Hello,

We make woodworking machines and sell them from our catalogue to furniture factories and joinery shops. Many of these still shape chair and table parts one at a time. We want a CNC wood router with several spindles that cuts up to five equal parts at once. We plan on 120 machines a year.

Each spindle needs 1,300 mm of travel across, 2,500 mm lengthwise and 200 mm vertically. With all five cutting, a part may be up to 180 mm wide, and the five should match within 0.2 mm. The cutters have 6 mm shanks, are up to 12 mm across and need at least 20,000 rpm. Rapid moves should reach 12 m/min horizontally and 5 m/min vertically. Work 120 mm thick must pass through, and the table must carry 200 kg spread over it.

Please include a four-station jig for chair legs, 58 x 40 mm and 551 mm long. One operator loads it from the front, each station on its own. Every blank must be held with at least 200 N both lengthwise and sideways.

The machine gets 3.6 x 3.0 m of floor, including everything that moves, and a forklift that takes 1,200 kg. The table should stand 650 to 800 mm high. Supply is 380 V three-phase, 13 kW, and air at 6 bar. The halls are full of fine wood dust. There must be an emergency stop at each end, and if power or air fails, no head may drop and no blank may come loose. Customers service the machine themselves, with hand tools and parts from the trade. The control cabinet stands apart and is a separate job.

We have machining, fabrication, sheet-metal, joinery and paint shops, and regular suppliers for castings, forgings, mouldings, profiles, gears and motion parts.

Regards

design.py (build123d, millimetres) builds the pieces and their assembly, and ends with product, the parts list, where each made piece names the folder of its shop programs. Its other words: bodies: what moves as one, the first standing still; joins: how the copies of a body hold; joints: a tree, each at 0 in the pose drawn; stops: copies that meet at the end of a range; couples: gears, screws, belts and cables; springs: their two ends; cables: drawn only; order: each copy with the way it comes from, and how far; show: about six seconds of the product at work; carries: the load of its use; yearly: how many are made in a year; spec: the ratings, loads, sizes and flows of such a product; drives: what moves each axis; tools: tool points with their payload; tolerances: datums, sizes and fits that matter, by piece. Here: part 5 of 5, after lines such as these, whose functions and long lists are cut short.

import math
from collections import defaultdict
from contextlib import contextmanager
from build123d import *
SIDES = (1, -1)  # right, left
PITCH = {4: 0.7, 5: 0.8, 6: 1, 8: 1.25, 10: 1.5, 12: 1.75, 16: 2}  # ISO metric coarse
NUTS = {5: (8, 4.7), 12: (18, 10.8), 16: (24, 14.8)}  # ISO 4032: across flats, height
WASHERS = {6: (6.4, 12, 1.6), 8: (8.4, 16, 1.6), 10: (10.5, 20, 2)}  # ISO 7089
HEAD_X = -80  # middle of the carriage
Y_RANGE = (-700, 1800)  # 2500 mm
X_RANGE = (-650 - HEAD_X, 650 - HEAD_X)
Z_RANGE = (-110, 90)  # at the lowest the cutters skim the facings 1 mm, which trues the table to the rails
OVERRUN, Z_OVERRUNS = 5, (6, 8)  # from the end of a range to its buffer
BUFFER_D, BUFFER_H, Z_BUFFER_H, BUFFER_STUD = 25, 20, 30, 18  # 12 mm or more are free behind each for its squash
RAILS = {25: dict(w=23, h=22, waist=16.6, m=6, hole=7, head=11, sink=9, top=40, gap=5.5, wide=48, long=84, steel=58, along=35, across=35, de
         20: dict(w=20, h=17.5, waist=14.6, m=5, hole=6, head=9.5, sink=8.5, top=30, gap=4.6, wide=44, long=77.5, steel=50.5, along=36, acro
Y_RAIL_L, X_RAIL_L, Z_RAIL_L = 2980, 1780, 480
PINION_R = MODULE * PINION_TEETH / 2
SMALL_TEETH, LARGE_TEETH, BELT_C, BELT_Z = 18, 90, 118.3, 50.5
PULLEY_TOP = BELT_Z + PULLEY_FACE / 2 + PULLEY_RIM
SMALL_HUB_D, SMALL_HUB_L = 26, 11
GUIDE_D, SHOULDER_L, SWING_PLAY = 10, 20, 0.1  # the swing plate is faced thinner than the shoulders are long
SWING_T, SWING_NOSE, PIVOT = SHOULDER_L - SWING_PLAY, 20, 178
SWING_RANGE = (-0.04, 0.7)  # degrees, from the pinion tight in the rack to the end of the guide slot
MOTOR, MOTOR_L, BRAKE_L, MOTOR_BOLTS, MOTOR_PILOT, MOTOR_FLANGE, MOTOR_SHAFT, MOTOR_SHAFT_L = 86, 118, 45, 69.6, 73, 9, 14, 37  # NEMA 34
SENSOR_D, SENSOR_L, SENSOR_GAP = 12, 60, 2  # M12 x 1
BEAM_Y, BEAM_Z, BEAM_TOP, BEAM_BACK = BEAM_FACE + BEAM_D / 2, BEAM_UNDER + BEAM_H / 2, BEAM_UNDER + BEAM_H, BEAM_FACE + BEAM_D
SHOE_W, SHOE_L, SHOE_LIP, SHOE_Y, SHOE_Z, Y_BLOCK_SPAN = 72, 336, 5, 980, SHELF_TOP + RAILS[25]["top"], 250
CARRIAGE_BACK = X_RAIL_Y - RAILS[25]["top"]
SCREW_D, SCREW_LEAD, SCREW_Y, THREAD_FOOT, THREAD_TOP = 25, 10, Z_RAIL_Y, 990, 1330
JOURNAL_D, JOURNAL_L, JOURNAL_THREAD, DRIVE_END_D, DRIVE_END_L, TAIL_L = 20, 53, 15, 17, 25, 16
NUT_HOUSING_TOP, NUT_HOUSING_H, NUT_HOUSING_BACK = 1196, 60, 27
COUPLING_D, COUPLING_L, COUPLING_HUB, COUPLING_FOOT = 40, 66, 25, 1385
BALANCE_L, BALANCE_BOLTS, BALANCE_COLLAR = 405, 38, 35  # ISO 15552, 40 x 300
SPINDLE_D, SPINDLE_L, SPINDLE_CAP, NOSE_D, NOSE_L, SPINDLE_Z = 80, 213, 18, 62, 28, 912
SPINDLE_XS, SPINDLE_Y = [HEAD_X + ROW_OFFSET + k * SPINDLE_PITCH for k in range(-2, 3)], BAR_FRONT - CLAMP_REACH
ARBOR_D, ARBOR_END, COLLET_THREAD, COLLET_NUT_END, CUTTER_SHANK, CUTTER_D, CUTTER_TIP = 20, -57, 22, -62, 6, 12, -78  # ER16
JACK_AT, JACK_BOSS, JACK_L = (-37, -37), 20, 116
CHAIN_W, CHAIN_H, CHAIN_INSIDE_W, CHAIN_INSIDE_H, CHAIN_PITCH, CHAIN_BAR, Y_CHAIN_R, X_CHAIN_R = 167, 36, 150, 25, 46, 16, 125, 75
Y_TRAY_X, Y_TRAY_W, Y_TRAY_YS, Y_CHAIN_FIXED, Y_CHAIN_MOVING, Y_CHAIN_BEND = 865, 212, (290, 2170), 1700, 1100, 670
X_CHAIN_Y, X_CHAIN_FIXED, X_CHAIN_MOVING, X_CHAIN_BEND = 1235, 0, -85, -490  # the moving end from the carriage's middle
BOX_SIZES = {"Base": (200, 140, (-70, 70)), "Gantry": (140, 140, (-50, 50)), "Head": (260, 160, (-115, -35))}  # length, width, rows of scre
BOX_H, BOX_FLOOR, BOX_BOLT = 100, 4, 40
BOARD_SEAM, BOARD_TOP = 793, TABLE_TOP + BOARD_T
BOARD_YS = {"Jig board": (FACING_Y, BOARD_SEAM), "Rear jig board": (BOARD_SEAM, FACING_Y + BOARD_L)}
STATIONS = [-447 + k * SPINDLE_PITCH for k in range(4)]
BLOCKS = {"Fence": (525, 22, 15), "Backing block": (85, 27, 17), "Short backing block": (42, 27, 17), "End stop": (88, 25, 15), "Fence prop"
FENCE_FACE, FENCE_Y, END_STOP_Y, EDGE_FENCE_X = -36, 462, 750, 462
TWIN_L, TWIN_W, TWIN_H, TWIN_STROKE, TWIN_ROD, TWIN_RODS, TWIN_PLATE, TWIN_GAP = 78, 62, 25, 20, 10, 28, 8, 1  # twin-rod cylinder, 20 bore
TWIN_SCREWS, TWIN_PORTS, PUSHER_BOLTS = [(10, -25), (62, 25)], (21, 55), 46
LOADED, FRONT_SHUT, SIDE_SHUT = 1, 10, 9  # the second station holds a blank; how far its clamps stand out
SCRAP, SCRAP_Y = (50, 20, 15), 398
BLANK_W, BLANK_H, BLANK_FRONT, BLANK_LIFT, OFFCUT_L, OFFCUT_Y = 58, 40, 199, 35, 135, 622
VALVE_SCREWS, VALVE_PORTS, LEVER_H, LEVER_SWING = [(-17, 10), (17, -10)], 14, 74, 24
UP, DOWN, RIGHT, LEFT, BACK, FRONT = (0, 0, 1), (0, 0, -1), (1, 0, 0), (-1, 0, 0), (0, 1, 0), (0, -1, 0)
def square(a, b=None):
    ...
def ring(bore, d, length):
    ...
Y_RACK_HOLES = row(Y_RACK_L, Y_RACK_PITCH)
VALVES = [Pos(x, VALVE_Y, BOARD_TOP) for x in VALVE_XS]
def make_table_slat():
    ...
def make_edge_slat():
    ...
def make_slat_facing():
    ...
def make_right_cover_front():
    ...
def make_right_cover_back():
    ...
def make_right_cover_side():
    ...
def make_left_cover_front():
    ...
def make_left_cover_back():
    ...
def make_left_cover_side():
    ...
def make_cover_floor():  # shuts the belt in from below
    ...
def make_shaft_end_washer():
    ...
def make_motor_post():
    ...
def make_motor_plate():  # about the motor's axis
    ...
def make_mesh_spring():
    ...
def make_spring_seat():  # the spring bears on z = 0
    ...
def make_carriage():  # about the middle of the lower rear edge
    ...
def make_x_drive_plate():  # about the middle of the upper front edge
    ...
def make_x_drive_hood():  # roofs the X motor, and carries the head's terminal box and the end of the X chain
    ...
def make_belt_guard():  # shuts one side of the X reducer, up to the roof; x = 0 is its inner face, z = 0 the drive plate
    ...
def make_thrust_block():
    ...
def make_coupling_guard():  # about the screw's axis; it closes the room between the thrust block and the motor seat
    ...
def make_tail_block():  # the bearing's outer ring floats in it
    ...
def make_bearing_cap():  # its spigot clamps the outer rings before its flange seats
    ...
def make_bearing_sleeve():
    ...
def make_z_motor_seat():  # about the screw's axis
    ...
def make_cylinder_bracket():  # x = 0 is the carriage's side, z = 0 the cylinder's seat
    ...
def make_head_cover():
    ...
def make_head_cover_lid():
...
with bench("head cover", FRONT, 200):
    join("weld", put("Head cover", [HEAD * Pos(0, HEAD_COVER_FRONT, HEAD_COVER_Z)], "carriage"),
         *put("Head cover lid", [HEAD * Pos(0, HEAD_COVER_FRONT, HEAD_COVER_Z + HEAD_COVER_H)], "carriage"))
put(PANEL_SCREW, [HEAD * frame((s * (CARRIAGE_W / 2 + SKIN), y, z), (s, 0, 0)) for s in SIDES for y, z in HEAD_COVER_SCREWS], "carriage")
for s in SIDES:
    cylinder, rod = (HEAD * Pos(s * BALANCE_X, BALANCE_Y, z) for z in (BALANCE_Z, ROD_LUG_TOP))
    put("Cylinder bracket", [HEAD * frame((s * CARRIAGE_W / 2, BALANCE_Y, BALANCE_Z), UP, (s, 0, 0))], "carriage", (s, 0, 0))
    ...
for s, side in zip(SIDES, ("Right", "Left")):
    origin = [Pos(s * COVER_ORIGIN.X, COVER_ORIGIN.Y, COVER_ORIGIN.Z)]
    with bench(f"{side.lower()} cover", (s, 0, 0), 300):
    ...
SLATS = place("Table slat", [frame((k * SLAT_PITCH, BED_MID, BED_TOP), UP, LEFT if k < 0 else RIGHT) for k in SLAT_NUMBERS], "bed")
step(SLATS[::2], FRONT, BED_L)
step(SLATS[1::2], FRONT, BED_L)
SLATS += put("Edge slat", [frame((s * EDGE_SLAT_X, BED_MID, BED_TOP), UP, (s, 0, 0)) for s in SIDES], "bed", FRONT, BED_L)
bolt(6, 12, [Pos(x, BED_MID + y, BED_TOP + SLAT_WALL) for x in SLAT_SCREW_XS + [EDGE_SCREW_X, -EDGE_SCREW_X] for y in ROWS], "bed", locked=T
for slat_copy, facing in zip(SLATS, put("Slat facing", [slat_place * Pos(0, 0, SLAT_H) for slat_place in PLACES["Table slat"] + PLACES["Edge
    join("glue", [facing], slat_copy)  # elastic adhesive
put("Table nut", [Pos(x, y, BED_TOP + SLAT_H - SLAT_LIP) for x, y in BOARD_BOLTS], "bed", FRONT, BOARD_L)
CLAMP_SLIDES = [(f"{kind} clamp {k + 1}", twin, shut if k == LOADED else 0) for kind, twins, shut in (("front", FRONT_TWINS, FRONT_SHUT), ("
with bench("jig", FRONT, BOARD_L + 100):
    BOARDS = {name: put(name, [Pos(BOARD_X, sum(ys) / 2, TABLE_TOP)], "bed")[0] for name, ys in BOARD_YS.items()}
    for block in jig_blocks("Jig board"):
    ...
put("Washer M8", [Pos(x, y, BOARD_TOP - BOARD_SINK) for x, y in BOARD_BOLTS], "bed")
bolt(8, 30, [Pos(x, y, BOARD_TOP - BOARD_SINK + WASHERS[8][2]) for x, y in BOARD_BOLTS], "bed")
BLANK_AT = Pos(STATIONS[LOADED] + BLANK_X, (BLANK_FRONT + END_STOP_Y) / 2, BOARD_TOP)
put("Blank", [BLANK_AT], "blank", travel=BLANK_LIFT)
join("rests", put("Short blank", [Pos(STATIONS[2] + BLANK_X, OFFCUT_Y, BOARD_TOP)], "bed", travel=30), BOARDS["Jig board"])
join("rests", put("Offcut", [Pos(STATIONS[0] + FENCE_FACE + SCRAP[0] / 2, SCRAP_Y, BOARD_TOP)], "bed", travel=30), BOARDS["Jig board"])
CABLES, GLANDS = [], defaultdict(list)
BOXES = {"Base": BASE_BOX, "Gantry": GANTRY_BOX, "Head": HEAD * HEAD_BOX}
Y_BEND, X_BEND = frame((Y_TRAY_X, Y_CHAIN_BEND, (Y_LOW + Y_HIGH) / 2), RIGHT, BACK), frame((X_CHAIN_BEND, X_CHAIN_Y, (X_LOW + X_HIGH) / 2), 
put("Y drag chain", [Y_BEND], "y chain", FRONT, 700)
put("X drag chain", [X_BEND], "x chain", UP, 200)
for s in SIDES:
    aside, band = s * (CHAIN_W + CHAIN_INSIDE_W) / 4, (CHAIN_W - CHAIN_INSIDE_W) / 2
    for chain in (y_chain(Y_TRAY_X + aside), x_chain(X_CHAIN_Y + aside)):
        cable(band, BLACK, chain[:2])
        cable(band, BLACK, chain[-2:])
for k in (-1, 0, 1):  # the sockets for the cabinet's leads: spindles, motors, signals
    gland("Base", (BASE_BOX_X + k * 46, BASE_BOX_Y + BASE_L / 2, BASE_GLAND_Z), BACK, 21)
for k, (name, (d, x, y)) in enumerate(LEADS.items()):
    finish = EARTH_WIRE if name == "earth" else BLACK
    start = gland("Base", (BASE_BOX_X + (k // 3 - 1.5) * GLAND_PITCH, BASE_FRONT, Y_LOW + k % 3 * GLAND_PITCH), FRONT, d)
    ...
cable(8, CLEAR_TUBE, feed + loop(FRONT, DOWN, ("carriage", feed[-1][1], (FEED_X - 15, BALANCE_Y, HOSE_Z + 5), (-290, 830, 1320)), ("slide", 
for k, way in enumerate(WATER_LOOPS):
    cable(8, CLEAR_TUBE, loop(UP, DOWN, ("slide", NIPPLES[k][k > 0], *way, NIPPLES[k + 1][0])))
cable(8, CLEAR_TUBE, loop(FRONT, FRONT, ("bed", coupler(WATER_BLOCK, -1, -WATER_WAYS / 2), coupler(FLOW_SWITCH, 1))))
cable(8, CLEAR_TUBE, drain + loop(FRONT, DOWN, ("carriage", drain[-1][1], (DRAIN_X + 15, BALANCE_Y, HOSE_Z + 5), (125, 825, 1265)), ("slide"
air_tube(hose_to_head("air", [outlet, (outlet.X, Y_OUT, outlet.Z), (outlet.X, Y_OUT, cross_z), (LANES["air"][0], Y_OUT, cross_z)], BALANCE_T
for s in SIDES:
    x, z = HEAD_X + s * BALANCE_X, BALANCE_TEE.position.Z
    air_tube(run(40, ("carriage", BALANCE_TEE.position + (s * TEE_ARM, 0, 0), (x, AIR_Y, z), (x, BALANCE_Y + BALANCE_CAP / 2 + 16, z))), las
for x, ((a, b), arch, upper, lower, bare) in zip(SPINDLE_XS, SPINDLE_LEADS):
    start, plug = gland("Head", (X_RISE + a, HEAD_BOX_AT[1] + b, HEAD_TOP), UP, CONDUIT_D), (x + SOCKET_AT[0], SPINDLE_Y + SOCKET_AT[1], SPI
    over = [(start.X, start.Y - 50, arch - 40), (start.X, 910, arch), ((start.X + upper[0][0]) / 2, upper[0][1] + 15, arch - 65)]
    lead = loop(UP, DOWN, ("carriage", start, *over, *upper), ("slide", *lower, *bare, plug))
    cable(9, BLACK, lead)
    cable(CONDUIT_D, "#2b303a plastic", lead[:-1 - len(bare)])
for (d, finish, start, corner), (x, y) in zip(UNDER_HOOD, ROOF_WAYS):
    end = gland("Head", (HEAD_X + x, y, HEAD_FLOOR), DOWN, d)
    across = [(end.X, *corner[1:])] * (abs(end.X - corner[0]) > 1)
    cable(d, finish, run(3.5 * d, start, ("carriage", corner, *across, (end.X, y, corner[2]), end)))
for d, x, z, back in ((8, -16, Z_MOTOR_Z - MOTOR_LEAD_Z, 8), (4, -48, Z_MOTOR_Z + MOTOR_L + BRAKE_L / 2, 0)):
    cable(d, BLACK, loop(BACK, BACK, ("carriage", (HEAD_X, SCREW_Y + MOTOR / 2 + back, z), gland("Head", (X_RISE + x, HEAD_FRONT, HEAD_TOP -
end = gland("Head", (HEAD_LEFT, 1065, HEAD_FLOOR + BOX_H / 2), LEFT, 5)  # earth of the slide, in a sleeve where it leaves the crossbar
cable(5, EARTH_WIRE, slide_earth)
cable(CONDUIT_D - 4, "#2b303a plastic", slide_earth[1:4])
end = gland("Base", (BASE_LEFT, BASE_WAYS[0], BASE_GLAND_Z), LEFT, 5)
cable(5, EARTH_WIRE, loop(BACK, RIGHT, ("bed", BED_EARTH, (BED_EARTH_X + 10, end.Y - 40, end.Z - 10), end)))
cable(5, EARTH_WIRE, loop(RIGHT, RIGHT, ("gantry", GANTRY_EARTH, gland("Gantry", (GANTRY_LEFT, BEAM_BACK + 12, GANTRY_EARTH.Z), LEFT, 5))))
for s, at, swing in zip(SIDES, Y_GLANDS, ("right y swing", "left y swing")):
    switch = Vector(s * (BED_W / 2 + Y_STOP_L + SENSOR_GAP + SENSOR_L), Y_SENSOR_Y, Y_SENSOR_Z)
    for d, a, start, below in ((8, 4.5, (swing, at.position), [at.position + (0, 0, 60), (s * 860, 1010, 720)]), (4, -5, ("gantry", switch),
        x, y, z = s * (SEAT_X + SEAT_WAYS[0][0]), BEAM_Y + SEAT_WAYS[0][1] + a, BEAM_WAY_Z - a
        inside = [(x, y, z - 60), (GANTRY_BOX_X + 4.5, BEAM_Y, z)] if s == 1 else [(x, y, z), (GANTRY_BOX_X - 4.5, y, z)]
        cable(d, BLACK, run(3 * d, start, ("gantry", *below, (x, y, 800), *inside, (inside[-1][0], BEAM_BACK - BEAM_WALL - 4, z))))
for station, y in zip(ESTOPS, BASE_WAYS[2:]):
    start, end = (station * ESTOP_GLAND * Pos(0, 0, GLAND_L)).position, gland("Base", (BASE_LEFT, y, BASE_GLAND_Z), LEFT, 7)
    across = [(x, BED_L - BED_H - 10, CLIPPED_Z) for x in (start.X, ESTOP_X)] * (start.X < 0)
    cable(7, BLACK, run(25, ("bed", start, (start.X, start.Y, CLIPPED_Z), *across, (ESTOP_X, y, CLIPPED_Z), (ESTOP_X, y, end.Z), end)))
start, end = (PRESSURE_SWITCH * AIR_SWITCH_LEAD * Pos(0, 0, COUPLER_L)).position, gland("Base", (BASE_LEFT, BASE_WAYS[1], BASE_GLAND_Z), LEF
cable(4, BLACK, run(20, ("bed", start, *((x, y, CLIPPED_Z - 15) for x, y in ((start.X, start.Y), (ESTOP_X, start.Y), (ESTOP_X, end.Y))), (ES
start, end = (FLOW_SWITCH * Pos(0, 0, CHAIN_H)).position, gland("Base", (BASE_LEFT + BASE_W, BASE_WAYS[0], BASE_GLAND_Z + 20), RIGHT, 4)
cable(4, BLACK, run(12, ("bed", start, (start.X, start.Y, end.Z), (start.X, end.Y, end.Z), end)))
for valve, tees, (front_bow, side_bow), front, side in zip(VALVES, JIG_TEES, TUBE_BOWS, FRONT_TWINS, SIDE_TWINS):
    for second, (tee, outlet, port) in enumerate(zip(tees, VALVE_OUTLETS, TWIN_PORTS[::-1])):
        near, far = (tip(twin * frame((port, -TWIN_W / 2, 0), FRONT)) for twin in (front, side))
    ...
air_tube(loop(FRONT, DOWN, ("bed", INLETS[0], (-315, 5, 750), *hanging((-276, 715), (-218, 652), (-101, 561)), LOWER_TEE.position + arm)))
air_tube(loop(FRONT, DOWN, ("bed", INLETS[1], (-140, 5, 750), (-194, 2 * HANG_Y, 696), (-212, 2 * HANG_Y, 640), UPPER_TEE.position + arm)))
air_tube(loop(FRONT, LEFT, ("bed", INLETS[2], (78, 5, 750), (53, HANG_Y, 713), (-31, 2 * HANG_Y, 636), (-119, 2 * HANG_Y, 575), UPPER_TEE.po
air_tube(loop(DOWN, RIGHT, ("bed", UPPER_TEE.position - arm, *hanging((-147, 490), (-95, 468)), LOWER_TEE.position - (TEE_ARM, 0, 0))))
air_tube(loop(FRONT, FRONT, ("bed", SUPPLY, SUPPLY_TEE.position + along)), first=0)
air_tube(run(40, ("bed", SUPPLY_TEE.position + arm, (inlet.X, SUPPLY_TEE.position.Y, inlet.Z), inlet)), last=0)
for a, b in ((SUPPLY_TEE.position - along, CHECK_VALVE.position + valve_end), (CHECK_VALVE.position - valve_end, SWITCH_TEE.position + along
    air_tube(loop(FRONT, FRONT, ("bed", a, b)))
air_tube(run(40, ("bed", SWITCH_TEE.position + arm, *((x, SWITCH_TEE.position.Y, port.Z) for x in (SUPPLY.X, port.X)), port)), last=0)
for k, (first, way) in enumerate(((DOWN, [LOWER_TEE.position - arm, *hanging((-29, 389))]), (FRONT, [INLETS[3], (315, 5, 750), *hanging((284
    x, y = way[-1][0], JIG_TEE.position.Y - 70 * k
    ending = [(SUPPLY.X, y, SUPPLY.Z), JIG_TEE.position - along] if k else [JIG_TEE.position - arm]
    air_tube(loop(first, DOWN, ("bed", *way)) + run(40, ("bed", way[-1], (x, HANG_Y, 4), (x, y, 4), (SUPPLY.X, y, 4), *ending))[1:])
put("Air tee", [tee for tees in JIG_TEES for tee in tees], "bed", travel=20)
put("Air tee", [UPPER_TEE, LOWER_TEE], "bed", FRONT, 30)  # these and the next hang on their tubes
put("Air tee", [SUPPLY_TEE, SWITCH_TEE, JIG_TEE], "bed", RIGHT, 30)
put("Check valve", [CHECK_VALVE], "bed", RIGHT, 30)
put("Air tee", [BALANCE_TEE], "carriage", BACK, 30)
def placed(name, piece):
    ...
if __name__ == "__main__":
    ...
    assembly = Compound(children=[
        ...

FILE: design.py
        *placed("Pinion", make_pinion()),  # Pinion
        *placed("Circlip 14", make_circlip(14)),  # Circlip 14
        *placed("Large pulley", make_large_pulley()),  # Large pulley
        *placed("Shaft end washer", make_shaft_end_washer()),  # Shaft end washer
        *placed("Motor post", make_motor_post()),  # Motor post
        *placed("Motor plate", make_motor_plate()),  # Motor plate
        *placed("Washer M6", ring(*WASHERS[6])),  # Washer M6
        *placed("Screw M6x70", make_cap_screw(6, 70)),  # Screw M6x70
        *placed("Stepper", make_stepper()),  # Stepper
        *placed("Stepper shaft", make_stepper_shaft()),  # Stepper shaft
        *placed("Small pulley", make_small_pulley()),  # Small pulley
        *placed("Set screw M4, thread lock", make_set_screw(4, 6)),  # Set screw M4, thread lock
        *placed("Belt", make_belt()),  # Belt
        *placed("Shoulder screw, thread lock", make_shoulder_screw()),  # Shoulder screw, thread lock
        *placed("Mesh spring", make_mesh_spring()),  # Mesh spring
        *placed("Spring seat", make_spring_seat()),  # Spring seat

        *placed("Screw M8x80, thread lock", make_cap_screw(8, 80)),  # Screw M8x80, thread lock
        *placed("X guide block", make_guide_block(25)),  # X guide block
        *placed("Carriage", make_carriage()),  # Carriage
        *placed("X drive plate", make_x_drive_plate()),  # X drive plate
        *placed("Screw M8x30", make_cap_screw(8, 30)),  # Screw M8x30
        *placed("X drive hood", make_x_drive_hood()),  # X drive hood
        *placed("Head terminal box", make_terminal_box("Head")),  # Head terminal box
        *placed("Belt guard", make_belt_guard()),  # Belt guard
        *placed("Z rail", make_rail(20, Z_RAIL_L)),  # Z rail
        *placed("Rail screw M5x20", make_cap_screw(5, 20)),  # Rail screw M5x20
        *placed("Ball screw", make_ball_screw()),  # Ball screw
        *placed("Ball nut", make_ball_nut()),  # Ball nut
        *placed("Nut housing", make_nut_housing()),  # Nut housing
        *placed("Screw M6x25", make_cap_screw(6, 25)),  # Screw M6x25
        *placed("Z home dog", make_z_home_dog()),  # Z home dog
        *placed("Screw M5x25, thread lock", make_cap_screw(5, 25)),  # Screw M5x25, thread lock
        *placed("Thrust block", make_thrust_block()),  # Thrust block
        *placed("Bearing 7004 outer ring", make_outer_ring("7004")),  # Bearing 7004 outer ring
        *placed("Bearing 7004 inner ring", make_inner_ring("7004")),  # Bearing 7004 inner ring
        *placed("Bearing sleeve", make_bearing_sleeve()),  # Bearing sleeve
        *placed("Bearing cap", make_bearing_cap()),  # Bearing cap
        *placed("Screw M5x16", make_cap_screw(5, 16)),  # Screw M5x16
        *placed("Lock nut, thread lock", make_lock_nut()),  # Lock nut, thread lock
        *placed("Coupling", make_coupling()),  # Coupling
        *placed("Bearing 6004 outer ring", make_outer_ring("6004")),  # Bearing 6004 outer ring
        *placed("Bearing 6004 inner ring", make_inner_ring("6004")),  # Bearing 6004 inner ring
        *placed("Circlip 20", make_circlip(20)),  # Circlip 20
        *placed("Tail block", make_tail_block()),  # Tail block
        *placed("Z buffer", make_buffer(Z_BUFFER_H)),  # Z buffer
        *placed("Screw M8x60", make_cap_screw(8, 60)),  # Screw M8x60
        *placed("Z plate", make_z_plate()),  # Z plate
        *placed("Z guide block", make_guide_block(20)),  # Z guide block
        *placed("Crossbar", make_crossbar()),  # Crossbar
        *placed("Slot nut", make_slot_nut()),  # Slot nut
        *placed("Rod lug", make_rod_lug()),  # Rod lug
        *placed("Earth terminal", make_earth_terminal()),  # Earth terminal
        *placed("Screw M8x20", make_cap_screw(8, 20)),  # Screw M8x20
        *placed("Screw M8x40", make_cap_screw(8, 40)),  # Screw M8x40
        *placed("Z motor seat", make_z_motor_seat()),  # Z motor seat
        *placed("Screw M6x30", make_cap_screw(6, 30)),  # Screw M6x30
        *placed("Brake stepper", make_stepper(MOTOR_L + BRAKE_L)),  # Brake stepper
        *placed("Brake stepper shaft", make_stepper_shaft()),  # Brake stepper shaft
        *placed("Set screw M6, thread lock", make_set_screw(6, 10)),  # Set screw M6, thread lock
        *placed("Coupling guard", make_coupling_guard()),  # Coupling guard
        *placed("Spindle clamp", make_spindle_clamp()),  # Spindle clamp
        *placed("Screw M8x25", make_cap_screw(8, 25)),  # Screw M8x25
        *placed("Spindle", make_spindle_body()),  # Spindle
        *placed("Spindle cap", make_spindle_cap()),  # Spindle cap
        *placed("Spindle shaft", make_spindle_shaft()),  # Spindle shaft
        *placed("Height collar", make_height_collar()),  # Height collar
        *placed("Jack screw", make_jack_screw()),  # Jack screw
        *placed("Tommy screw", make_tommy_screw()),  # Tommy screw
        *placed("Spindle plug", make_spindle_plug()),  # Spindle plug
        *placed("Collet", make_collet()),  # Collet
        *placed("Collet nut", make_collet_nut()),  # Collet nut
        *placed("Cutter", make_cutter()),  # Cutter
        *placed("Head cover", make_head_cover()),  # Head cover
        *placed("Head cover lid", make_head_cover_lid()),  # Head cover lid
        *placed("Cylinder bracket", make_cylinder_bracket()),  # Cylinder bracket
        *placed("Balance cylinder", make_balance_cylinder()),  # Balance cylinder
        *placed("Balance rod", make_balance_rod()),  # Balance rod
        *placed("Rod nut, thread lock", make_nut(12, *NUTS[12])),  # Rod nut, thread lock
        *placed("Right cover side", make_right_cover_side()),  # Right cover side
        *placed("Right cover front", make_right_cover_front()),  # Right cover front
        *placed("Right cover back", make_right_cover_back()),  # Right cover back
        *placed("Left cover side", make_left_cover_side()),  # Left cover side
        *placed("Left cover front", make_left_cover_front()),  # Left cover front
        *placed("Left cover back", make_left_cover_back()),  # Left cover back
        *placed("Cover floor", make_cover_floor()),  # Cover floor
        *placed("Table slat", make_table_slat()),  # Table slat
        *placed("Edge slat", make_edge_slat()),  # Edge slat
        *placed("Screw M6x12, thread lock", make_cap_screw(6, 12)),  # Screw M6x12, thread lock
        *placed("Slat facing", make_slat_facing()),  # Slat facing
        *placed("Table nut", make_table_nut()),  # Table nut
        *placed("Jig board", make_jig_board()),  # Jig board
        *placed("Rear jig board", make_rear_jig_board()),  # Rear jig board
        *placed("Fence", make_fence()),  # Fence
        *placed("Backing block", make_backing_block()),  # Backing block
        *placed("Short backing block", make_short_backing_block()),  # Short backing block
        *placed("End stop", make_end_stop()),  # End stop
        *placed("Fence prop", make_fence_prop()),  # Fence prop
        *placed("Short fence prop", make_short_fence_prop()),  # Short fence prop
        *placed("Clamp cylinder", make_twin_cylinder()),  # Clamp cylinder
        *placed("Clamp rods", make_twin_rods()),  # Clamp rods
        *placed("Air fitting", make_air_fitting()),  # Air fitting
        *placed("Throttle fitting", make_throttle_fitting()),  # Throttle fitting
        *placed("Front pusher", make_front_pusher()),  # Front pusher
        *placed("Side pusher", make_side_pusher()),  # Side pusher
        *placed("Long side pusher", make_long_side_pusher()),  # Long side pusher
        *placed("Blue valve", make_valve_body()),  # Blue valve
        *placed("Blue valve ends", make_valve_ends()),  # Blue valve ends
        *placed("Blue valve silencers", make_valve_silencers()),  # Blue valve silencers
        *placed("Blue valve lever", make_valve_lever()),  # Blue valve lever
        *placed("Silver valve", make_valve_body()),  # Silver valve
        *placed("Silver valve ends", make_valve_ends()),  # Silver valve ends
        *placed("Silver valve silencers", make_valve_silencers()),  # Silver valve silencers
        *placed("Silver valve lever", make_valve_lever()),  # Silver valve lever
        *placed("Jig screw", make_jig_screw()),  # Jig screw
        *placed("Washer M8", ring(*WASHERS[8])),  # Washer M8
        *placed("Blank", make_blank()),  # Blank
        *placed("Short blank", make_short_blank()),  # Short blank
        *placed("Offcut", make_offcut()),  # Offcut
        *placed("Y drag chain", make_chain_bend(Y_CHAIN_R)),  # Y drag chain
        *placed("X drag chain", make_chain_bend(X_CHAIN_R)),  # X drag chain
        *placed("Air tee", make_tee()),  # Air tee
        *placed("Check valve", make_check_valve()),  # Check valve
    ])


# ======== The product
STEEL, SHEET, ALUMINIUM, EXTRUDED = "mild steel S235", "steel DC01", "aluminium 6061-T6", "aluminium 6063-T6"
BEIGE, WHITE, GREEN, GREY = "#cfc5b4 paint", "#dcdcd6 paint", "#45ab2b paint", "#55595f paint"
MADE = {
    (STEEL, BEIGE): ["End beam", "End beam cap", "Middle beam", "Cross member", "Side beam", "Middle leg", "Corner leg", "Foot plate", "Long stretcher", "Cross stretcher",
                     "Outrigger", "Rail shelf", "Y stop"],
    (STEEL, WHITE): ["Gantry beam", "Gantry cap", "Rail pad", "Beam foot", "X stop", "Home dog", "Upright plate", "Upright top", "Upright shoe", "Upright rib", "Striker"],
    (STEEL, GREY): ["Cylinder bracket", "Rod lug", "Y chain arm"],
    (STEEL, "zinc steel"): ["Shaft end washer", "Z home dog"],
    (SHEET, GREEN): ["End panel", "Head cover", "Head cover lid", "Cover floor", *(f"{side} cover {part}" for side in ("Right", "Left") for part in ("front", "side", "back"))],
    (SHEET, GREY): ["Y chain tray", "X chain tray", "X drive hood", "Belt guard", "Coupling guard"],
    (EXTRUDED, "aluminium"): ["Table slat", "Edge slat", "Crossbar"],
    (EXTRUDED, "#c8ad86 paint"): ["Spindle clamp"],
    (ALUMINIUM, "aluminium"): ["Swing plate", "Pinion housing", "Motor post", "Motor plate", "Spring lug", "X drive plate", "Thrust block", "Tail block", "Bearing cap", "Z motor seat", "Z plate",
                               "Nut housing", "Height collar"],
    (ALUMINIUM, "#3c3a42 paint"): ["Carriage"],
    ("steel C45", "blackened steel"): ["Pinion shaft", "Pivot pin", "Bearing spacer", "Bearing sleeve", "Spring seat"],
    ("spring steel", "steel"): ["Mesh spring"],
    ("PVC", "#34363b plastic"): ["Slat facing"],
    ("MDF", "MDF"): [*BOARD_YS],
    ("beech", "beech"): [*BLOCKS, "Front pusher", "Side pusher", "Long side pusher"]}
PIECES = {name: {"folder": name.lower().replace(" ", "_"), "material": material, "finish": finish} for (material, finish), names in MADE.items() for name in names}


def thread(male, d, start, way, length, pitch=None):
    return {"male": male, "d": d, "pitch": pitch or PITCH[d], "from": list(start), "to": list(Vector(start) + Vector(way) * length)}


def buy(name, bought, grams, finish="steel", threads=(), material="steel"):
    PIECES[name] = {"bought": bought, "material": material, "finish": finish, "grams": grams, **({"threads": list(threads)} if threads else {})}


for name in PLACES:
    if name.startswith(("Screw M", "Rail screw M")):
        PIECES[name] = {"bought": "ISO4762 " + name.split(",")[0].split()[-1], "finish": "zinc steel" if name.startswith("Rail") else "blackened steel"}
for name, bought in {PANEL_SCREW: "ISO7380 M5x10", "Rack screw": "ISO7380 M6x25", "Nut M5": "ISO4032 M5", "Jig screw": "TAPPING 3.5x38", "Set screw M4, thread lock": "ISO4026 M4x6", "Set screw M6, thread lock": "ISO4026 M6x10", "Nut M16": "ISO4032 M16", "Rod nut, thread lock": "ISO4032 M12x1.25",
                     "Washer M6": "ISO7089 M6", "Washer M8": "ISO7089 M8", "Washer M10": "ISO7089 M10", **{f"Bearing {kind} {part} ring": f"BEARING {kind}" for kind in ("6202", "6004") for part in ("inner", "outer")}}.items():
    PIECES[name] = {"bought": bought}
for part, grams in (("inner", 22), ("outer", 46)):
    buy(f"Bearing 7004 {part} ring", "angular-contact ball bearing 7004, 20 x 42 x 12, sealed, 11 kN", grams)
for name, size, length, kg_a_metre, grams, load in (("Y", 25, Y_RAIL_L, 3.21, 510, 26.5), ("X", 25, X_RAIL_L, 3.21, 510, 26.5), ("Z", 20, Z_RAIL_L, 2.21, 300, 17.8)):
    bought, r = f"profile rail and carriage {size}, standard, {length} long, {load} kN", RAILS[size]
    buy(f"{name} rail", bought, round(kg_a_metre * length))
    buy(f"{name} guide block", bought, grams, threads=[thread(False, r["m"], (x, y, r["top"]), DOWN, r["deep"]) for x, y in square(r["along"], r["across"])])
RACK_SET = "rack and pinion set, module 1.5, rack 22 x 22, 20 teeth, hardened"
buy("Y rack", RACK_SET, 9200, "blackened steel", [thread(False, 6, (x, 0, 0), FRONT, 14) for x in Y_RACK_HOLES])
buy("X rack", RACK_SET, 5600, "blackened steel")
buy("Pinion", RACK_SET, 85, "blackened steel")
buy("Large pulley", "timing pulley HTD 5M, 90 teeth, for 20 mm, bore 15 with keyway", 820, "aluminium", material="aluminium")
buy("Small pulley", "timing pulley HTD 5M, 18 teeth, for 20 mm, bore 14 with keyway", 45, "aluminium", [thread(False, 4, (0, SMALL_HUB_D / 2, PULLEY_TOP + SMALL_HUB_L / 2), FRONT, 6)], "aluminium")
buy("Belt", "timing belt HTD 535-5M-20", 44, "black rubber", material="rubber")
STEPPER = "stepper motor 86 x 118 (NEMA 34), 6 A, 8.5 N m, keyed shaft 14"
for name, bought, grams in (("Stepper", STEPPER, 3750), ("Brake stepper", f"{STEPPER}, with 24 V spring brake 4 N m", 4900)):
    buy(name, bought, grams, "blackened steel")
    buy(f"{name} shaft", bought, 90)
BALL_SCREW = "ball screw and nut 25 x 10, 434 long, ends machined, 29 kN"
buy("Ball screw", BALL_SCREW, 1500, threads=[thread(True, JOURNAL_D, (0, 0, JOURNAL_L), DOWN, JOURNAL_THREAD, 1)])
buy("Ball nut", BALL_SCREW, 572)
buy("Lock nut, thread lock", "bearing lock nut KM 4, M20 x 1", 19, threads=[thread(False, JOURNAL_D, (0, 0, 0), UP, 6, 1)])
buy("Coupling", "jaw coupling 40 x 66, keyed bores 14 and 17, 17 N m", 160, "aluminium", [thread(False, 6, (0, -COUPLING_D / 2, z - COUPLING_FOOT), BACK, (COUPLING_D - d) / 2) for d, z in COUPLING_SCREWS], "aluminium")
buy("Key", "parallel key DIN6885 A 5 x 5 x 16", 3)
buy("Dowel pin", "hardened dowel pin 8 m6 x 24, ISO 8734", 9.5)
buy("Pivot bush", "wrapped steel-backed PTFE bush 20 x 23 x 15", 11.4)
buy("Circlip 14", "shaft circlip DIN 471 14 x 1, groove 13.4 x 1.1", 0.65, "blackened steel", material="spring steel")
buy("Circlip 20", "shaft circlip DIN 471 20 x 1.2, groove 19 x 1.3", 1.3, "blackened steel", material="spring steel")
buy("Shim washer", "support washer DIN 988 15 x 21 x 1.5", 2)
buy("Shoulder screw, thread lock", "shoulder screw 10 x 20 M8 ISO 7379", 26, "blackened steel", [thread(True, 8, (0, 0, -SHOULDER_L), DOWN, 13)])
buy("Slot nut", "T-slot nut for profile, slot 8, M8", 12.6, threads=[thread(False, 8, (0, 0, 1.2), DOWN, 7.6)])
buy("Table nut", "T-slot nut for router table, slot 10, M8", 20, threads=[thread(False, 8, (0, 0, 2), DOWN, 9)])
buy("Tommy screw", "tommy screw DIN 6306 M8 x 45 with sliding bar", 60, threads=[thread(True, 8, (0, 0, 0), DOWN, 45)])
buy("Jack screw", "knurled adjusting screw M8 x 116, with a locking patch", 62, threads=[thread(True, 8, (0, 0, 1), UP, JACK_L - 1)])
FOOT = "swivel machine foot M16 x 100, base 80, 800 kg"
buy("Foot stud", FOOT, 216, "zinc steel", [thread(True, 16, (0, 0, 39), UP, 100)])
buy("Foot base", FOOT, 55, "black plastic", material="PA6")
for name, height, grams in (("Buffer", BUFFER_H, 22), ("Z buffer", Z_BUFFER_H, 28)):
    buy(name, f"rubber buffer {BUFFER_D} x {height} M6", grams, "black rubber", [thread(True, 6, (0, 0, 0), DOWN, BUFFER_STUD)], "rubber")
buy("Home switch", "inductive switch M12 x 1, 4 mm, 24 V, normally closed", 30, "chrome", [thread(True, SENSOR_D, (0, 0, 1), UP, SENSOR_L - 7, 1)], "brass")
buy("Switch nut", "lock nut M12 x 1", 4, "chrome", [thread(False, SENSOR_D, (0, 0, 0), UP, 4, 1)], "brass")
STOP = "emergency stop button in a box 68 x 68, 40 mm head, 2 NC, 24 V"
buy("Stop station", STOP, 130, "yellow plastic", material="PC")
buy("Stop button", STOP, 20, "red plastic", material="PC")
for name, grams in zip(BOXES, (2000, 1300, 2700)):
    length, width, _ = BOX_SIZES[name]
    buy(f"{name} terminal box", f"{name.lower()} terminal box {length} x {width} x {BOX_H}, IP65, with terminals and glands", grams, "#8c9096 paint", material="aluminium")
buy("Earth lug", "bare ring terminal 6 mm2, M5", 2.2, "tin", material="copper")
buy("Toothed washer", "toothed lock washer DIN 6798 A M5", 0.2, "zinc steel", material="spring steel")
buy("Chain end", "drag chain end bracket 25 x 150, with tie bar", 120, "black plastic", material="PA6")
for name, radius, runs in (("Y", Y_CHAIN_R, Y_CHAIN_FIXED + Y_CHAIN_MOVING - 2 * Y_CHAIN_BEND), ("X", X_CHAIN_R, X_CHAIN_FIXED + HEAD_X + X_CHAIN_MOVING - 2 * X_CHAIN_BEND)):
    links = round((runs + math.pi * radius) / CHAIN_PITCH)
    buy(f"{name} drag chain", f"drag chain 25 x 150, bend radius {radius}, {links} links of {CHAIN_PITCH}, with dividers", 59 * links, "black plastic", material="PA6")
buy("Cable bush", "rubber cable bush for a 24 mm hole, 38 long", 12, "black rubber", material="rubber")
buy("Hose clip", "rubber-lined P-clip DIN 3016, for 8 mm, band 12, M5", 4, "zinc steel")
buy("Water block", "two-way hose block with four couplings, 8 mm", 190, "aluminium", material="aluminium")
buy("Flow switch", "water flow switch, 8 mm hose, 24 V, opens under 1 L/min", 110, "brass", material="brass")
buy("Pressure switch", "air pressure switch with bracket, 24 V, opens under 5 bar", 130, "aluminium", material="aluminium")
buy("Check valve", "push-in check valve, 6 mm tube", 10, "#1b2a55 plastic", material="PBT")
buy("Filter regulator", "air filter regulator with gauge and bracket, set to 6 bar", 380, "aluminium", material="aluminium")
buy("Balance regulator", "relieving precision air regulator with check valve, gauge and bracket, set to 2.7 bar", 320, "aluminium", material="aluminium")
buy("Earth terminal", "covered earth terminal block, 88 long", 120, "#26282d plastic", material="PA6")
CYLINDER = "air cylinder ISO 15552, 40 x 300, with fitting and silencer"
buy("Balance cylinder", CYLINDER, 1250, "aluminium", [thread(False, 6, (x, y, 0), UP, 16) for x, y in square(BALANCE_BOLTS)], "aluminium")
buy("Balance rod", CYLINDER, 690, "chrome", [thread(True, 12, (0, 0, 0), DOWN, 24, 1.25)])
SPINDLE = "water-cooled spindle motor 80 x 213, 2.2 kW 380 V 5 A 400 Hz, 24000 rpm, ER16, with thermal switch"
buy("Spindle", SPINDLE, 4700, "stainless steel", material="stainless steel")
buy("Spindle cap", SPINDLE, 300, "#44464c paint", material="aluminium")
buy("Spindle shaft", SPINDLE, 600, "blackened steel", [thread(True, COLLET_THREAD, (0, 0, ARBOR_END), UP, 13, 1.5)])
buy("Spindle plug", "circular plug, six pins, 20 mm, keyed, 500 V 10 A", 40, "chrome", material="zinc")
buy("Collet", "slit spring collet ER16, clamps 6 mm", 20)
buy("Collet nut", "collet nut ER16 A, M22 x 1.5", 32, "blackened steel", [thread(False, COLLET_THREAD, (0, 0, ARBOR_END), UP, 13, 1.5)])
buy("Cutter", "carbide ball cutter 12, two flutes, shank 6", 11)
TWIN = "twin-rod air cylinder 20 x 20, 377 N at 6 bar"
buy("Clamp cylinder", TWIN, 250, "aluminium", [thread(False, 5, (x, -TWIN_W / 2, 0), BACK, 5) for x in TWIN_PORTS], "aluminium")
buy("Clamp rods", TWIN, 130, "blackened steel", [thread(False, 4, (TWIN_FACE, s * PUSHER_BOLTS / 2, 0), LEFT, TWIN_PLATE) for s in SIDES])
for colour, finish in (("Blue", "#1b86ad paint"), ("Silver", "aluminium")):
    bought = f"hand lever valve 5/3, closed centre, M5, detented, {colour.lower()}"
    buy(f"{colour} valve", bought, 95, finish, [thread(False, 5, VALVE_INLET, BACK, 5), *(thread(False, 5, p, FRONT, 5) for p in VALVE_OUTLETS)], "aluminium")
    buy(f"{colour} valve ends", bought, 45, "black plastic", material="PA6")
    buy(f"{colour} valve silencers", bought, 10, "brass", material="brass")
    buy(f"{colour} valve lever", bought, 30, "black plastic", material="PA6")
buy("Air fitting", "push-in fitting M5, 6 mm tube", 6, "#2447a8 plastic", [thread(True, 5, (0, 0, 0), DOWN, 4)], "brass")
buy("Throttle fitting", "push-in fitting M5 with one-way throttle, meter-out, 6 mm tube", 9, "#2447a8 plastic", [thread(True, 5, (0, 0, 0), DOWN, 4)], "brass")
PIECES["Offcut"] = {"bought": "beech offcut {} x {} x {}".format(*SCRAP), "material": "beech", "finish": "beech", "prop": True}
for name, length in (("Blank", END_STOP_Y - BLANK_FRONT), ("Short blank", OFFCUT_L)):
    PIECES[name] = {"bought": f"planed maple {BLANK_W} x {BLANK_H} x {length}", "material": "maple", "finish": "maple", "prop": True}
buy("Air tee", "push-in tee, 6 mm tube", 8, "#1b2a55 plastic", material="PBT")

PINION_RATIO = math.degrees(1 / PINION_R)
JOINTS = [{"name": "y", "type": "slide", "on": "bed", "moves": "gantry", "at": [0, SHOE_Y, SHOE_Z], "axis": list(BACK), "range": list(Y_RANGE)},
          {"name": "x", "type": "slide", "on": "gantry", "moves": "carriage", "at": [HEAD_X, CARRIAGE_BACK, BEAM_Z], "axis": list(RIGHT), "range": list(X_RANGE)},
          {"name": "z", "type": "slide", "on": "carriage", "moves": "slide", "at": [HEAD_X, SCREW_Y, NUT_HOUSING_TOP], "axis": list(UP), "range": list(Z_RANGE)},
          {"name": "z screw", "type": "hinge", "on": "carriage", "moves": "z screw", "at": [HEAD_X, SCREW_Y, THREAD_TOP], "axis": list(UP)}]
COUPLES = [{"follows": "z screw", "drive": "z", "ratio": -360 / SCREW_LEAD, "between": ["Ball screw-1", "Ball nut-1"], "unit": True}]
# 3 N m from a running stepper, 5:1 and a 15 mm pinion give 900 N after losses; the Z screw gives 1700 N
DRIVES = [{"joint": "y", "by": ["Stepper-1", "Stepper shaft-1"], "rated": 2 * 900, "peak": 2 * 1500, "speed": 250},  # both Y motors as one drive: Stepper-2 gives the other half
          {"joint": "x", "by": ["Stepper-3", "Stepper shaft-3"], "rated": 900, "peak": 1500, "speed": 250},
          {"joint": "z", "by": ["Brake stepper-1", "Brake stepper shaft-1"], "rated": 1700, "peak": 2800, "speed": 100, "brake": True}]

STOPS = [{"joint": "y", "at": Y_RANGE[0] - OVERRUN, "between": [STRIKERS[0], Y_BUFFERS[0]]}, {"joint": "y", "at": Y_RANGE[1] + OVERRUN, "between": [STRIKERS[1], Y_BUFFERS[2]]},
         {"joint": "x", "at": X_RANGE[0] - OVERRUN, "between": ["X stop-2", X_BUFFERS[1]]}, {"joint": "x", "at": X_RANGE[1] + OVERRUN, "between": ["X stop-1", X_BUFFERS[0]]},
         {"joint": "z", "at": Z_RANGE[0] - Z_OVERRUNS[0], "between": ["Nut housing-1", Z_BUFFERS[0]]}, {"joint": "z", "at": Z_RANGE[1] + Z_OVERRUNS[1], "between": ["Nut housing-1", Z_BUFFERS[1]]}]
for k, (name, at, body, axis, joint, ratio, rack_copy) in enumerate((("right y", Y_REDUCERS[0], "gantry", RIGHT, "y", PINION_RATIO, "Y rack-1"), ("left y", Y_REDUCERS[1], "gantry", RIGHT, "y", PINION_RATIO, "Y rack-2"),
                                                                     ("x", X_REDUCER, "carriage", UP, "x", -PINION_RATIO, "X rack-1")), 1):
    swing = f"{name} swing"
    JOINTS.append({"name": swing, "type": "hinge", "on": body, "moves": swing, "at": list((at * Pos(PIVOT, 0)).position), "axis": list(axis), "range": list(SWING_RANGE)})
    STOPS.append({"joint": swing, "at": SWING_RANGE[0], "between": [f"Pinion-{k}", rack_copy]})
    JOINTS += [{"name": f"{name} {part}", "type": "hinge", "on": swing, "moves": f"{name} {part}", "at": list((at * Pos(x, 0)).position), "axis": list(axis)} for part, x in (("pinion", 0), ("rotor", BELT_C))]
    COUPLES += [{"follows": f"{name} pinion", "drive": joint, "ratio": ratio, "between": [f"Pinion-{k}", rack_copy], "unit": True},
                {"follows": f"{name} rotor", "drive": f"{name} pinion", "between": [f"Small pulley-{k}", f"Large pulley-{k}"], "belt": f"Belt-{k}"}]
for axis, body, bend, way, span in (("y", "bed", Y_BEND, BACK, Y_RANGE), ("x", "gantry", X_BEND, RIGHT, X_RANGE)):
    JOINTS.append({"name": f"{axis} chain", "type": "slide", "on": body, "moves": f"{axis} chain", "at": list(bend.position), "axis": list(way), "range": [end / 2 for end in span]})
    COUPLES.append({"follows": f"{axis} chain", "drive": axis, "ratio": 0.5, "cable": True})
for k, spindle in enumerate(SPINDLES, 1):
    JOINTS.append({"name": f"spindle {k}", "type": "hinge", "on": "slide", "moves": f"spindle {k}", "at": list(spindle.position), "axis": list(DOWN)})
    DRIVES.append({"joint": f"spindle {k}", "by": [f"Spindle-{k}", f"Spindle shaft-{k}"], "rated": 0.88, "peak": 1.3, "speed": 24000 * 6})
JOINTS.append({"name": "blank", "type": "slide", "on": "bed", "moves": "blank", "at": list(BLANK_AT.position), "axis": list(UP), "range": [0, BLANK_LIFT], "comes_out": True})
for k, (name, twin, out) in enumerate(CLAMP_SLIDES, 1):
    pair, span = [f"Clamp cylinder-{k}", f"Clamp rods-{k}"], [-out, TWIN_STROKE - out]
    JOINTS.append({"name": name, "type": "slide", "on": "bed", "moves": name, "at": list(twin.position), "axis": axis_of(twin, RIGHT), "range": span, **({"after": {"blank": BLANK_LIFT}} if out else {})})
    DRIVES.append({"joint": name, "by": pair, "rated": 377, "peak": 377, "speed": 20 if name.startswith("front") else 100})
    STOPS += [{"joint": name, "at": end, "between": pair} for end in span]
for k, valve in enumerate(VALVES):
    pair = [f"{'Blue' if k < 2 else 'Silver'} valve {part}-{k % 2 + 1}" for part in ("ends", "lever")]
    JOINTS.append({"name": f"lever {k + 1}", "type": "hinge", "on": "bed", "moves": f"lever {k + 1}", "at": list((valve * Pos(LEVER_AT)).position), "axis": list(BACK), "range": [-LEVER_SWING, LEVER_SWING], "holds_by": pair})
    STOPS += [{"joint": f"lever {k + 1}", "at": s * LEVER_SWING, "between": pair} for s in SIDES]


def cutting(turns, **axes):
    return {**axes, **{f"spindle {k + 1}": 360 * turns for k in range(len(SPINDLES))}}


CUT_X = STATIONS[LOADED] + FENCE_FACE + BLANK_W / 2 - SPINDLE_XS[LOADED]
CUT_Z = BOARD_TOP + BLANK_H + 1 - SPINDLE_Z - CUTTER_TIP
product = {
    "name": "Five-spindle CNC wood router",
    "yearly": 120,
    "pieces": PIECES,
    "bodies": dict(BODIES),
    "joins": JOINS,
    "joints": JOINTS,
    "couples": COUPLES,
    "stops": STOPS,
    "springs": SPRINGS,
    "drives": DRIVES,
    "tools": [{"on": f"Spindle shaft-{k}", "at": list(spindle.position + (0, 0, CUTTER_TIP)), "payload_kg": 0.3} for k, spindle in enumerate(SPINDLES, 1)],
    "carries": [{"on": ["Jig board-1"], "newtons": 2000}],
    # Supply rails, all from the cabinet, which plugs into the base terminal box; every lead in the chains is a flexing grade:
    # - 380 V three-phase, 23 A, behind a 32 A breaker: a 15 kW, 32 A inverter with an output choke and a braking resistor feeds 5 x 5 A at 380 V, 400 Hz
    # - each spindle has an overload relay and one screened 6 x 1 mm2 lead, 9 mm, 600 V, from the base box to its plug: U, V, W, earth, and two cores
    #   for its thermal switch, which works a relay of its own in the cabinet, with reinforced insulation to the controller
    # - 70 V DC, fused 20 A: four stepper drivers, 6 A a phase; one 5 x 1 mm2 lead, 8 mm, to each of the X, Z and two Y motors
    # - 24 V DC, fused 4 A: the Z brake (0.5 A, its own relay output) and four home switches (controller inputs), in the 8 x 0.5 mm2 signal lead
    # - 24 V: flow switch and pressure switch, a controller input each; either, or a thermal switch, holds the feed and stops the spindles
    # - earth, 6 mm2, a lead of its own: a lug each on bed, gantry and carriage, and a terminal on the slide
    # - two stop buttons, in series with those of cabinet and pendant, open both channels of the safety relay: it drops the drivers' contactor and lets the brake
    #   fall in at once, while the inverter brakes the spindles to rest in 5 s, and drops the inverter's contactor after 7 s (stop category 1)
    # - cooling water, 2 L/min at 1.5 bar, from the water block through the five jackets in series: it warms by 11 K
    # - air at 6 bar to the jig, where the check valve keeps it if the supply fails; 2.7 bar under both balance pistons lifts 570 N of the slide's 580 N
    "cables": CABLES,
    "tolerances": {"together": [["Beam foot", "Upright top"]]},
    "order": STEPS[0],
    "show": [{"move": {"lever 2": LEVER_SWING, "front clamp 2": -FRONT_SHUT, "side clamp 2": -SIDE_SHUT, "z": 80}, "seconds": 0.6},
             {"move": {"lever 2": -LEVER_SWING, "side clamp 2": 0, "x": 200, "y": 220}, "seconds": 0.6},
             {"move": {"front clamp 2": 0, "x": 450, "y": 500}, "seconds": 0.8},
             {"move": cutting(2, x=CUT_X, y=-470), "seconds": 1.6},
             {"move": cutting(4, z=CUT_Z), "seconds": 0.6},
             {"move": cutting(7, x=CUT_X + 15, y=-240), "seconds": 0.8, "steady": True},
             {"move": cutting(10, x=CUT_X - 15, y=-10), "seconds": 0.8, "steady": True},
             {"move": cutting(12, x=0, y=0, z=0) | {"lever 2": 0}, "seconds": 0.7}],
    "spec": {"grams": 1000000, "volts": 380, "watts": 13000}}
